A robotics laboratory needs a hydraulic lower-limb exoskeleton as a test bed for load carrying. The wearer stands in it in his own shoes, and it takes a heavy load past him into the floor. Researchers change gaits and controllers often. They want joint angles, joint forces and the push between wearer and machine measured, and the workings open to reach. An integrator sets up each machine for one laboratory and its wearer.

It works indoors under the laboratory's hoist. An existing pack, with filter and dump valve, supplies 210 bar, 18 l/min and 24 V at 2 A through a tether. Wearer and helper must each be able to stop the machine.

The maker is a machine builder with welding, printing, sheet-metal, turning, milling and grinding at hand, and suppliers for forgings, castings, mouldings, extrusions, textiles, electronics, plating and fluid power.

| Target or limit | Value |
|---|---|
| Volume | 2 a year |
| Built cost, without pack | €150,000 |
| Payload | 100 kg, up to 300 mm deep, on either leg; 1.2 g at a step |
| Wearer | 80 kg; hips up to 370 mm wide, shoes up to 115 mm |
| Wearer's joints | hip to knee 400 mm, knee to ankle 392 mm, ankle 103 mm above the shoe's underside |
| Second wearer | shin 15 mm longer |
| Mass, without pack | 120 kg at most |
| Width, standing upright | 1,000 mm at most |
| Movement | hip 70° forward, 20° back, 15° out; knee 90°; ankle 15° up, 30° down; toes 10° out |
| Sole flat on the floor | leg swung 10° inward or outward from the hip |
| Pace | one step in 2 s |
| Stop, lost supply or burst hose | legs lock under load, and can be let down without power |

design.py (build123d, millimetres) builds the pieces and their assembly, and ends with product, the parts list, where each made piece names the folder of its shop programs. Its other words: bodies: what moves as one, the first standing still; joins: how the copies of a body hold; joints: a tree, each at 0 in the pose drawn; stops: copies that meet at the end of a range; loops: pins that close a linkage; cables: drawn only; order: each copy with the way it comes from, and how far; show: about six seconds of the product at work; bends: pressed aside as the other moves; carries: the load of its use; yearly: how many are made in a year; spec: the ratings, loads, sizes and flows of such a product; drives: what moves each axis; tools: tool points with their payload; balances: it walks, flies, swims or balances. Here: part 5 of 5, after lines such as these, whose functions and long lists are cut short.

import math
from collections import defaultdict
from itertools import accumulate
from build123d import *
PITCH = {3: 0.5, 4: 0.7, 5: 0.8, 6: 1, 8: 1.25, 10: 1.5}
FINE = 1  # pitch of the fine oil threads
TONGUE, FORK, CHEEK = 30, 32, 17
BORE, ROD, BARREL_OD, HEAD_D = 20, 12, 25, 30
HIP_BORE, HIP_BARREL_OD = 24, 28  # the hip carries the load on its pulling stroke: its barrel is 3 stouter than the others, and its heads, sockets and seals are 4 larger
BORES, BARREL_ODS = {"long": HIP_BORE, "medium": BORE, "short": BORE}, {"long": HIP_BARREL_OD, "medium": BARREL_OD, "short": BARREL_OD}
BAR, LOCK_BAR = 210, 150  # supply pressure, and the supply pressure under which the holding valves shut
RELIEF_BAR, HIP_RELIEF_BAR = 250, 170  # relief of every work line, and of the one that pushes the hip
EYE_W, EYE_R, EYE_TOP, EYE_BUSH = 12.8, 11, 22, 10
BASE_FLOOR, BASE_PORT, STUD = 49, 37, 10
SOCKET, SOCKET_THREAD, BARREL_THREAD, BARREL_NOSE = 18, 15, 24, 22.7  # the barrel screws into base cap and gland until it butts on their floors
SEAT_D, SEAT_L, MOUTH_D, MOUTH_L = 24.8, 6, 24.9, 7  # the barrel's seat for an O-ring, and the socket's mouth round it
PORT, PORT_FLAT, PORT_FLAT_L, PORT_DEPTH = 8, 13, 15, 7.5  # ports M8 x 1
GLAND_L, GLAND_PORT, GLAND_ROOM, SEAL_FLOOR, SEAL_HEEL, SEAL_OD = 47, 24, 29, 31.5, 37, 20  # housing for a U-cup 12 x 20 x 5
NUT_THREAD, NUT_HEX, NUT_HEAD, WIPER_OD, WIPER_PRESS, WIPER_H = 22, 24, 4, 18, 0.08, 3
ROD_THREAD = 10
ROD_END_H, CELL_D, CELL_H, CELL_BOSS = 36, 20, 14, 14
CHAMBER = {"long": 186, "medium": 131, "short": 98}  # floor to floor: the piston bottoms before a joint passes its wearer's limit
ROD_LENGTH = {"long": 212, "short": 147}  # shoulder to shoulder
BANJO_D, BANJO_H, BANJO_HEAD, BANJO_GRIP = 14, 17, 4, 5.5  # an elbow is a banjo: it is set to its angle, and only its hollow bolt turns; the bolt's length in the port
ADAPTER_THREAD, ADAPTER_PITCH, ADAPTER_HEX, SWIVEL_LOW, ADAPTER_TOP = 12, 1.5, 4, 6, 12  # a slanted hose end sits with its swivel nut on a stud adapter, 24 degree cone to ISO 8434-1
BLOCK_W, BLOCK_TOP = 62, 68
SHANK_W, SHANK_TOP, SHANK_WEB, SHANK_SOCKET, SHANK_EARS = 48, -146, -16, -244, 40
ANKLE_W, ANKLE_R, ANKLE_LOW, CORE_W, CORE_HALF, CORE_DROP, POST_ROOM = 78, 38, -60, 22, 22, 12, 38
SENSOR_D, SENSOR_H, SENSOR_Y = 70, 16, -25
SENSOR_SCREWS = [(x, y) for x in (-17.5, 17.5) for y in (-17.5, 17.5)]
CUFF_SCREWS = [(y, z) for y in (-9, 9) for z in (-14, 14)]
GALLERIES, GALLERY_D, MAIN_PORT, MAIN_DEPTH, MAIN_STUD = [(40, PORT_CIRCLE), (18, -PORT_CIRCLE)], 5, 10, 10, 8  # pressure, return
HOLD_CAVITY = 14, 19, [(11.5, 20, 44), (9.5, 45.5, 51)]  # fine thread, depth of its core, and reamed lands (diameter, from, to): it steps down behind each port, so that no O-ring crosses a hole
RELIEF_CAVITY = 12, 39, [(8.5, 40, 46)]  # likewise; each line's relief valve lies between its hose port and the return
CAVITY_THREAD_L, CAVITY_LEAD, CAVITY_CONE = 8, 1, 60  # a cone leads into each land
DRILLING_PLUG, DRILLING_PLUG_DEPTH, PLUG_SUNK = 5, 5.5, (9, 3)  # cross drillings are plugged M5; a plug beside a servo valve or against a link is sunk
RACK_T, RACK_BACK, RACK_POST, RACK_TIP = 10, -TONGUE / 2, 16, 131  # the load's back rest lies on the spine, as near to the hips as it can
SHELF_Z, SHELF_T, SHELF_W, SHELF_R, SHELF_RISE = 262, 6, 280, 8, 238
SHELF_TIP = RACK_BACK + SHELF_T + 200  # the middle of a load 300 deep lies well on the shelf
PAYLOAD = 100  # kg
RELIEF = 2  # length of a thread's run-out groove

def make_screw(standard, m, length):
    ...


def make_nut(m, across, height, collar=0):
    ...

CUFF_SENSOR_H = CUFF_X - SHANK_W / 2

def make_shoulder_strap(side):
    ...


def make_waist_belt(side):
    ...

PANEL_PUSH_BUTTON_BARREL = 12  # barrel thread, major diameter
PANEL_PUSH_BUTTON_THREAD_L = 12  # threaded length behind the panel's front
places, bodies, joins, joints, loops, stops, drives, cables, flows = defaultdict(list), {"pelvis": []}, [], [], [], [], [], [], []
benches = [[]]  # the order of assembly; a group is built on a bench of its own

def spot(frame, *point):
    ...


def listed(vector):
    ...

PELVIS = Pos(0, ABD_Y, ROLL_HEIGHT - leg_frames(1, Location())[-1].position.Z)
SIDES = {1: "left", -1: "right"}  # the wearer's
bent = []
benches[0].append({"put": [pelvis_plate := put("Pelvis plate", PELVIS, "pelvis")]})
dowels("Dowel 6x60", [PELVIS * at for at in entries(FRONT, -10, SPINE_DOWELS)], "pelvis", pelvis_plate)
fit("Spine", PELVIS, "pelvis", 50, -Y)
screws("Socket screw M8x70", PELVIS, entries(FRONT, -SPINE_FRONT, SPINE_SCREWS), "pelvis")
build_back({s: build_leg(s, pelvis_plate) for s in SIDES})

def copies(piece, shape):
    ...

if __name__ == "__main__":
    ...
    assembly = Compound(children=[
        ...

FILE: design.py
        *copies("Button screw M6x12", make_screw("ISO7380", 6, 12)),  # Button screw M6x12
        *copies("Waist belt left", make_waist_belt(1)),  # Waist belt left
        *copies("Button screw M5x14", make_screw("ISO7380", 5, 14)),  # Button screw M5x14
        *copies("Lock nut M5", make_nut(5, 8, 4.7, 1.5)),  # Lock nut M5
        *copies("Shoulder strap left", make_shoulder_strap(1)),  # Shoulder strap left
        *copies("Waist belt right", make_waist_belt(-1)),  # Waist belt right
        *copies("Shoulder strap right", make_shoulder_strap(-1)),  # Shoulder strap right
        *copies("Button screw M6x10", make_screw("ISO7380", 6, 10)),  # Button screw M6x10
    ])


def made(material, finish, *names, **more):
    return {name: {"folder": name.lower().replace(" ", "_"), "material": material, "finish": finish, **more} for name in names}


def thread(male, d, pitch, start, end):
    """start and end: heights on the piece's z, or points."""
    start, end = (list(p) if isinstance(p, tuple) else [0, 0, p] for p in (start, end))
    return {"male": male, "d": d, "pitch": pitch, "from": start, "to": end}


def bought(name, material, finish, grams, *threads):
    return {"bought": name, "material": material, "finish": finish, "grams": grams, **({"threads": list(threads)} if threads else {})}


ALLOY, STEEL, BLACK, BRIGHT = "aluminium 7075-T6", "alloy steel 42CrMo4", "black anodised", "aluminium"
STANDARDS = {"Socket": "ISO4762", "Button": "ISO7380", "Countersunk": "ISO10642", "Set": "ISO4026", "Tapping": "TAPPING"}
PIVOT_BEARING, ROTATION_BEARING = "taper roller bearing 32004, 20 x 42 x 15", "taper roller bearing 32008, 40 x 68 x 19"
VALVE = "two-stage servo valve, ISO 10372 size 01, 6.9 l/min, 310 bar, coil 80 ohm, 40 mA"
ROD_END = "heavy-duty female rod end M8, right-hand, bore 8, ISO 12240-4 series K, eye of quenched and tempered alloy steel, 20 kN"
STOP = "emergency stop button 22 mm, 40 mm head, twist release, 2 NC"
RESET = "panel push button 12 mm, momentary, flush, 2 A"
GUARDED_ELBOW = "banjo hose fitting M8 x 1 with sealing edges, DN3, 400 bar, with a burst valve in its hollow bolt that shuts at 10 l/min out of the port"
TETHER = "circular connector M12 A, 8 pins, panel, front mount, 30 V, 2 A"
CUFF_SENSOR = "three-axis force sensor 500 N with CAN output, 24 V 0.5 W"

pieces = {
    **made(ALLOY, BLACK, "Pelvis plate", "Hip beam", "Hip arm", "Abduction lug", "Housing lid", "Joint cheek", "Encoder cap", "Blind cap", "Thigh", "Knee gusset", "Knee crank left", "Knee crank right", "Shank",
           "Ankle fork", "Spine", "Rack bar", "Thigh block left", "Thigh block right", "Shank block left", "Shank block right", "Manifold"),
    **made(ALLOY, BRIGHT, "Foot plate left", "Foot plate right"),
    **made("aluminium 6061-T6", BRIGHT, "Cuff plate"),
    **made("aluminium 5052-H32", BRIGHT, "Back plate", "Controller lid"),
    **made("aluminium 5052-H32", "#8a8c90 paint", "Shin plate"),
    **made("structural steel S355", "black paint", "Rack side", "Load shelf"),
    **made(STEEL, "blackened steel", "Pivot pin", "Ankle pin", "Roll pin", "Hip block", "End plate", "Spring cage", "Roll post", "Outrigger left", "Outrigger right"),  # from bar quenched and tempered to 1000 MPa

    **{name: piece for grip in (FORK, SHANK_EARS, BLOCK_W, ANKLE_W) for name, piece in made(STEEL, "nickel", f"Clevis pin {grip}", threads=[thread(True, 6, 1, -grip - 0.6, -grip - 9)]).items()},
    **made("stainless steel 304", "stainless steel", "Base eye", threads=[thread(False, 8, FINE, EYE_TOP, EYE_TOP - STUD - 1.5)]),
    **{name: piece for cap, bore in (("Base cap", BORE), ("Hip base cap", HIP_BORE)) for name, piece in made(STEEL, "blackened steel", cap,
       threads=[thread(True, 8, FINE, EYE_TOP - RELIEF, EYE_TOP - STUD), thread(False, BARREL_THREAD + bore - BORE, FINE, BASE_FLOOR + SOCKET - MOUTH_L, BASE_FLOOR + SOCKET - SOCKET_THREAD)]).items()},
    **{name: piece for gland, bore in (("Gland", BORE), ("Hip gland", HIP_BORE)) for name, piece in made(STEEL, "blackened steel", gland,
       threads=[thread(False, BARREL_THREAD + bore - BORE, FINE, MOUTH_L, SOCKET_THREAD), thread(False, NUT_THREAD, FINE, GLAND_L, SEAL_HEEL + 2)]).items()},
    **made("phosphor bronze", "bronze", "Gland nut", threads=[thread(True, NUT_THREAD, FINE, -RELIEF, SEAL_HEEL - GLAND_L + 3.5)]),
    **made("phosphor bronze", "bronze", "Piston", "Hip piston", threads=[thread(False, 8, PITCH[8], 0, -ROD_THREAD - 2)]),
    **{name: piece for size, length in CHAMBER.items() for name, piece in made(STEEL, "nickel", f"{size.title()} barrel",
       threads=[thread(True, BARREL_THREAD + BORES[size] - BORE, FINE, *ends) for ends in ((3.3, SOCKET - SEAT_L - RELIEF), (length - 3.3, length - SOCKET + SEAT_L + RELIEF))]).items()},
    **{name: piece for size, length in ROD_LENGTH.items() for name, piece in made(STEEL, "chrome", f"{size.title()} rod",
       threads=[thread(True, 8, PITCH[8], -RELIEF, -ROD_THREAD), thread(True, 8, PITCH[8], length + RELIEF, length + ROD_THREAD)]).items()},
    **made("rubber NBR", "black rubber", "Sole", "Shin underlay"),
    **made("rubber", "black rubber", "Stance buffer", "Knee stop"),  # cut from sheet of polyurethane rubber, 95 Shore A
    **made("foam", "black foam", "Roll pad", "Outer spring", "Inner spring"),  # cut from spring sheet of cellular polyurethane, 550 kg/m3, about 4 MPa, good for 55 % of its length
    **made("foam", "black foam", "Shin pad", "Cuff pad"),
    **made("fabric", "black fabric", "Calf strap", "Calf flap", "Shin link", "Instep strap", "Instep flap", "Heel strap", "Harness band"),  # strap and flap cling by hook and loop, which is listed as no join
    **made("PA12", "dark grey plastic", "Controller case", "Stop box", "Tether clamp"),
    **made("FR4", "green", "Joint board", "Controller board"),
    # Screws M6 and M8 are of class 10.9. All screws without a lock nut, and the threads of the cylinders, take medium threadlocker, which is listed as no join
    **{name: {"bought": f"{STANDARDS[name.split()[0]]} {name.split()[-1]}", "finish": "blackened steel" if " M8" in name else "zinc steel" if " M6" in name else "stainless steel"} for name in places if " screw " in name},
    **{name: {"bought": size} for name, size in {"Lock nut M6": "ISO7040 M6", "Lock nut M5": "ISO7040 M5", "Nut M4": "ISO4032 M4", "Dome nut M4": "DIN1587 M4", "Encoder magnet": "MAGNET 6x3"}.items()},  # the magnets are magnetised across
    "Dowel 6x60": bought("hardened dowel pin ISO 8734, 6 m6 x 60", "bearing steel 100Cr6", "ground steel", 13.2),
    "Dowel 6x20": bought("hardened dowel pin ISO 8734, 6 m6 x 20", "bearing steel 100Cr6", "ground steel", 4.4),
    "Barrel O-ring": {"bought": "ORING 24.5x1.5", "material": "rubber NBR"},  # all O-rings 90 Shore A
    "Hip barrel O-ring": {"bought": "ORING 28.5x1.5", "material": "rubber NBR"},
    "Valve O-ring": {"bought": "ORING 4.5x1", "material": "rubber NBR"},
    "Pivot bearing cup": bought(PIVOT_BEARING, "bearing steel 100Cr6", "ground steel", 35),
    "Pivot bearing cone": bought(PIVOT_BEARING, "bearing steel 100Cr6", "ground steel", 63),
    "Shim": bought("shim ring for a bearing's cup, 36 x 42 x 0.5, steel", "steel", "steel", 1.4),
    "Pivot sealing ring": bought("sheet steel sealing ring for a taper roller bearing 32004, sealing on the cup", "steel", "zinc steel", 2.8),
    "Rotation bearing cup": bought(ROTATION_BEARING, "bearing steel 100Cr6", "ground steel", 89),
    "Rotation bearing cone": bought(ROTATION_BEARING, "bearing steel 100Cr6", "ground steel", 181),
    "Rotation sealing ring": bought("sheet steel sealing ring for a taper roller bearing 32008, sealing on the cup", "steel", "zinc steel", 6.5),
    "Rotation shim": bought("shim ring 32 x 38 x 0.5, steel", "steel", "steel", 1.3),
    "Large washer M4": bought("large washer ISO7093 M4, 12 x 1", "mild steel", "blackened steel", 0.77),
    "Large washer M5": bought("large washer ISO7093 M5, 15 x 1", "mild steel", "blackened steel", 1.2),
    "Large washer M6": bought("large washer ISO7093 M6, 18 x 1.6", "mild steel", "blackened steel", 2.8),
    "Roll bush": bought("flanged composite bush 12 x 14 x 9", "steel strip with sintered bronze and PTFE lining", "tin-plated steel", 4),
    "Eye bush": bought("wrapped composite bush 8 x 10 x 12", "steel strip with sintered bronze and PTFE lining", "tin-plated steel", 2.5),
    "Rod end": bought(ROD_END, STEEL, "zinc steel", 32.7, thread(False, 8, PITCH[8], -ROD_END_H, 16 - ROD_END_H)),
    "Rod end ball": bought(ROD_END, "bearing steel", "chrome", 10.3),
    "Rod seal": bought("hydraulic rod seal 12 x 20 x 5, polyurethane u-cup, 400 bar", "TPU", "blue", 0.8),
    "Wiper": bought("rod wiper 12 x 18 x 3/4, NBR in a steel case", "rubber NBR", "black rubber", 1),
    "Piston seal": bought("piston seal 20 x 15.1 x 2.2, PTFE ring on an NBR expander, 400 bar", "rubber NBR", "dark grey plastic", 0.5),
    "Hip piston seal": bought("piston seal 24 x 19.1 x 2.2, PTFE ring on an NBR expander, 400 bar", "rubber NBR", "dark grey plastic", 0.6),
    "Port plug": bought("screw plug M8 x 1 with sealing edge, hexagon socket 4, 400 bar", "steel", "zinc steel", 4, thread(True, PORT, FINE, 0, -6)),
    "Drilling plug": bought("screw plug M5 with sealing edge, hexagon socket 2.5, 400 bar", "steel", "blackened steel", 1.4, thread(True, DRILLING_PLUG, PITCH[5], 0, -4)),
    "Holding valve": bought(f"pilot-to-open cartridge valve M14 x 1, balanced poppet, tight both ways, 12 l/min, 350 bar, shut by its spring under {LOCK_BAR} bar of pilot", "steel", "blackened steel", 33,
                            thread(True, HOLD_CAVITY[0], FINE, 0, 1 - CAVITY_THREAD_L)),
    **{name: bought(f"direct-acting relief cartridge valve M12 x 1, poppet seat, 12 l/min, set to {bar} bar, with a guarded button that lowers at 0.3 l/min", "steel", "blackened steel", 28,
                    thread(True, RELIEF_CAVITY[0], FINE, 0, 1 - CAVITY_THREAD_L)) for name, bar in (("Relief valve", RELIEF_BAR), ("Hip relief valve", HIP_RELIEF_BAR))},
    "Check valve": bought("press-in check valve 4.5 x 8, ball seat, 8 l/min, 350 bar", "stainless steel", "stainless steel", 0.7),
    "Cylinder elbow": bought(GUARDED_ELBOW, "steel", "#c9bb86 zinc steel", 50, thread(True, PORT, FINE, 0, -BANJO_GRIP)),
    "Burst valve": bought(GUARDED_ELBOW, "stainless steel", "stainless steel", 0.7),
    "Elbow fitting": bought("banjo hose fitting with its hollow bolt M8 x 1 and sealing edges, DN3, 400 bar", "steel", "#c9bb86 zinc steel", 50, thread(True, PORT, FINE, 0, -BANJO_GRIP)),
    "Port fitting": bought("straight hose fitting M8 x 1, DN3, 400 bar", "steel", "#c9bb86 zinc steel", 30, thread(True, PORT, FINE, 0, -MAIN_STUD)),
    "Feed fitting": bought("straight hose fitting M10 x 1, DN5, 350 bar", "steel", "#c9bb86 zinc steel", 48, thread(True, MAIN_PORT, FINE, 0, -MAIN_STUD)),
    "Mains fitting": bought("straight hose fitting M10 x 1, DN6, 350 bar", "steel", "#c9bb86 zinc steel", 62, thread(True, MAIN_PORT, FINE, 0, -MAIN_STUD)),
    "Stud adapter": bought("straight stud adapter M10 x 1 to 24 degree cone M12 x 1.5, 400 bar", "steel", "#c9bb86 zinc steel", 15, thread(True, MAIN_PORT, FINE, 0, -MAIN_STUD), thread(True, ADAPTER_THREAD, ADAPTER_PITCH, ADAPTER_HEX, ADAPTER_TOP)),
    "Slant fitting": bought("slanted hose end with swivel nut M12 x 1.5, DN6, 350 bar", "steel", "#c9bb86 zinc steel", 55, thread(False, ADAPTER_THREAD, ADAPTER_PITCH, SWIVEL_LOW, ADAPTER_TOP)),
    "Servo valve": bought(VALVE, "stainless steel", "stainless steel", 150),
    "Valve torque motor": bought(VALVE, "aluminium", "black paint", 35),
    "Load cell": bought("in-line load cell 10 kN, M8, 350 ohm bridge, 5 V", "stainless steel", "stainless steel", 42, thread(False, 8, PITCH[8], 0, ROD_THREAD + 2), thread(True, 8, PITCH[8], CELL_BOSS + CELL_H, CELL_BOSS + CELL_H + 12)),
    "Encoder": bought("absolute magnetic encoder, 14 bit, PWM output, 5 V 20 mA", "aluminium", "dark grey paint", 9),
    "Roll encoder": bought("potted absolute magnetic encoder 14 mm, 14 bit, PWM output, 5 V 20 mA", "aluminium", "dark grey paint", 3),
    "Force sensor": bought("six-axis force sensor 70 x 16, 5 kN and 400 N m, with CAN output, 24 V 1 W", "stainless steel", "stainless steel", 380, *[thread(False, 6, 1, (*p, 0), (*p, SENSOR_H)) for p in SENSOR_SCREWS]),
    "Cuff sensor flange": bought(CUFF_SENSOR, "aluminium", "aluminium", 65),
    "Cuff sensor": bought(CUFF_SENSOR, "aluminium", "black paint", 75, *[thread(False, 4, PITCH[4], (*p, CUFF_SENSOR_H), (*p, CUFF_SENSOR_H - 10)) for p in CUFF_SCREWS]),
    "Board spacer": bought("nylon spacer 6 x 3.2 x 4", "PA6", "white plastic", 0.1),
    **{name: bought("black nylon tie strap, 3.6 wide, closed round a ferrule and a cable", "pa66", "black plastic", 0.4) for name in ("Feed tie", "Mains tie")},
    "Cable clip": bought("P-clip 5 mm for a screw M5, nylon", "pa66", "black plastic", 0.7),
    "Stop button": bought(STOP, "pa6", "black plastic", 14, thread(True, 22, 1.5, -13, -0.5)),
    "Stop button head": bought(STOP, "pa6", "red plastic", 14),
    "Stop button nut": bought(STOP, "pa6", "grey plastic", 4, thread(False, 22, 1.5, -8, -2)),
    "Stop contacts": bought(STOP, "pa6", "grey plastic", 28),
    "Reset button": bought(RESET, "stainless steel 304", "stainless steel", 5, thread(True, PANEL_PUSH_BUTTON_BARREL, 0.75, 0, -PANEL_PUSH_BUTTON_THREAD_L)),
    "Reset button cap": bought(RESET, "stainless steel 304", "stainless steel", 0.8),
    "Reset button nut": bought(RESET, "nickel brass", "nickel", 1.1, thread(False, PANEL_PUSH_BUTTON_BARREL, 0.75, -2, -5)),
    "Tether socket": bought(TETHER, "brass, nickel plated", "nickel", 18, thread(True, 16, 1.5, -15, 0), thread(False, 12, 1, -5, 4)),
    "Tether insert": bought(TETHER, "pa66", "black plastic", 2),
    "Tether contacts": bought(TETHER, "brass, gold plated", "gold", 1.13),
    "Tether socket nut": bought(TETHER, "brass, nickel plated", "nickel", 2.8, thread(False, 16, 1.5, -5, -2)),
    "Grommet": bought("rubber grommet for a 20 mm hole, 20 x 14, 3 mm panel", "rubber EPDM", "black rubber", 2),
    **{f"Shoulder strap {hand}": bought(f"padded shoulder strap 50 mm with side-release adjuster buckle, {hand}", "fabric", "black fabric", 93) for hand in SIDES.values()},
    **{f"Waist belt {hand}": bought(f"webbing waist belt 50 mm with hook and loop, {hand} half", "fabric", "black fabric", 40) for hand in SIDES.values()},
}


def stride(hand):
    """One leg lifts, swings forward and is set down."""
    move = lambda seconds, **angles: {"move": {f"{hand} {joint}": angle for joint, angle in angles.items()}, "seconds": seconds}
    return [move(0.9, hip=55, knee=75, ankle=-15), move(0.7, hip=32, knee=10, ankle=15, abduction=12, rotation=8, roll=-4), move(0.7, hip=-15, knee=40, ankle=10, abduction=4, rotation=0, roll=0), move(0.7, hip=0, knee=0, ankle=0, abduction=0)]


product = {
    "name": "Hydraulic lower-limb exoskeleton",
    "yearly": 2,
    "pieces": pieces,
    "bodies": bodies,
    "joins": joins,
    "joints": joints,
    "stops": stops,  # a driven hinge ends hard where its piston bottoms: hip, knee and ankle within 2 degrees of their ranges, the abduction within 9; the straight knee meets its pad first
    "loops": loops,
    "bends": bent,
    "drives": drives,
    "tools": [{"on": "Load shelf-1", "at": listed(spot(PELVIS, 0, (RACK_BACK + SHELF_T + SHELF_TIP) / 2, SHELF_Z + SHELF_T)), "payload_kg": PAYLOAD}],
    # With the full load on one leg the hip holds 355 N m upright and 290 N m at 10 degrees of lean. A load 300 deep asks 405 N m upright, and 490 N m at a step's peak of 1.2 g;
    #   the hip stalls at 625 N m upright, 525 N m at 15 degrees back and 450 N m at 25. The wearer leans about 11 degrees at the hips and 3 at the ankles, as under a rucksack, to bring the weight over the soles.
    "balances": True,  # its wearer balances it; it hangs from a hoist by the eyes in the rack's sides when empty, and the hoist's slack slings catch a fall when it is worn
    # Oil: 210 bar and 18 l/min from the separate pack, which has the filter and the relief and dump valves, by the tether's two hoses to the manifold. It feeds the two abduction valves and, by two hoses a leg, the thigh block (hip and knee valves),
    #   which passes pressure and return on to the shank block (ankle valve). Each servo valve has a check valve in its supply, so that a load cannot empty into a sagging gallery, and two lines to its cylinder.
    # Each line has a holding valve, which the gallery's pressure keeps open. Under 150 bar (a stop, a pump trip, a burst supply hose) all shut, whatever their load, and lock the eight joints; down to there every joint bears its load, the hip with 140 bar at most.
    # Between holding valve and hose, each line has a relief valve to the return gallery, so that a locked joint yields to a stumble. Its button lets the joint down at about 10 degrees a second, without power, and takes the pressure off the line.
    # If a cylinder's hose bursts, the surge of the expanding oil shuts the burst valve in its port, and the load keeps it shut. Under power the controller makes a joint yield by its load cell.
    # 24 V, 2 A: from the pack by the tether's cable to the controller board, fused there. The same cable carries CAN to the host and the loop of the pack's dump valve, which opens without current.
    # 24 V bus, 0.6 A: controller board to the five joint boards and five force sensors, with CAN, by the bus cables; each board makes its own 5 V and 3.3 V.
    # 24 V valve rail, 0.4 A: through the controller's valve relay, by the bus cables to the bridges on the joint boards. Its guard relay closes the dump valve's loop, and holds both relays once the reset button is pressed.
    #   Both drop, and the joints lock, at either stop button (the wearer's under the right hip arm, a helper's on the controller's lid), a blown fuse, or when the processor's pulses end: it hangs, resets or misses a joint board.
    #   The stop buttons' second contacts lie in the dump valve's loop themselves. Nothing starts again before the reset button is pressed.
    # Pelvis board: both abduction valves (43 mA each at most), their load cells and encoders. Thigh boards: hip and knee valves, load cells and encoders.
    # Shank boards: ankle valve and load cell, ankle and roll encoders, and the bus on to the sensors of cuff and foot. Controller board: rotation encoders and the back's sensor.
    "cables": cables,
    "order": benches[0],
    "show": [*stride("left"), *stride("right")],
    "carries": [{"on": ["Load shelf-1"], "newtons": round(PAYLOAD * 9.81)}],
    "spec": {"grams": 100000,
             "volts": 24, "watts": 25, "flows": flows, "loads": [{"in": f"{size.title()} barrel-1", "bar": BAR} for size in CHAMBER]},
}
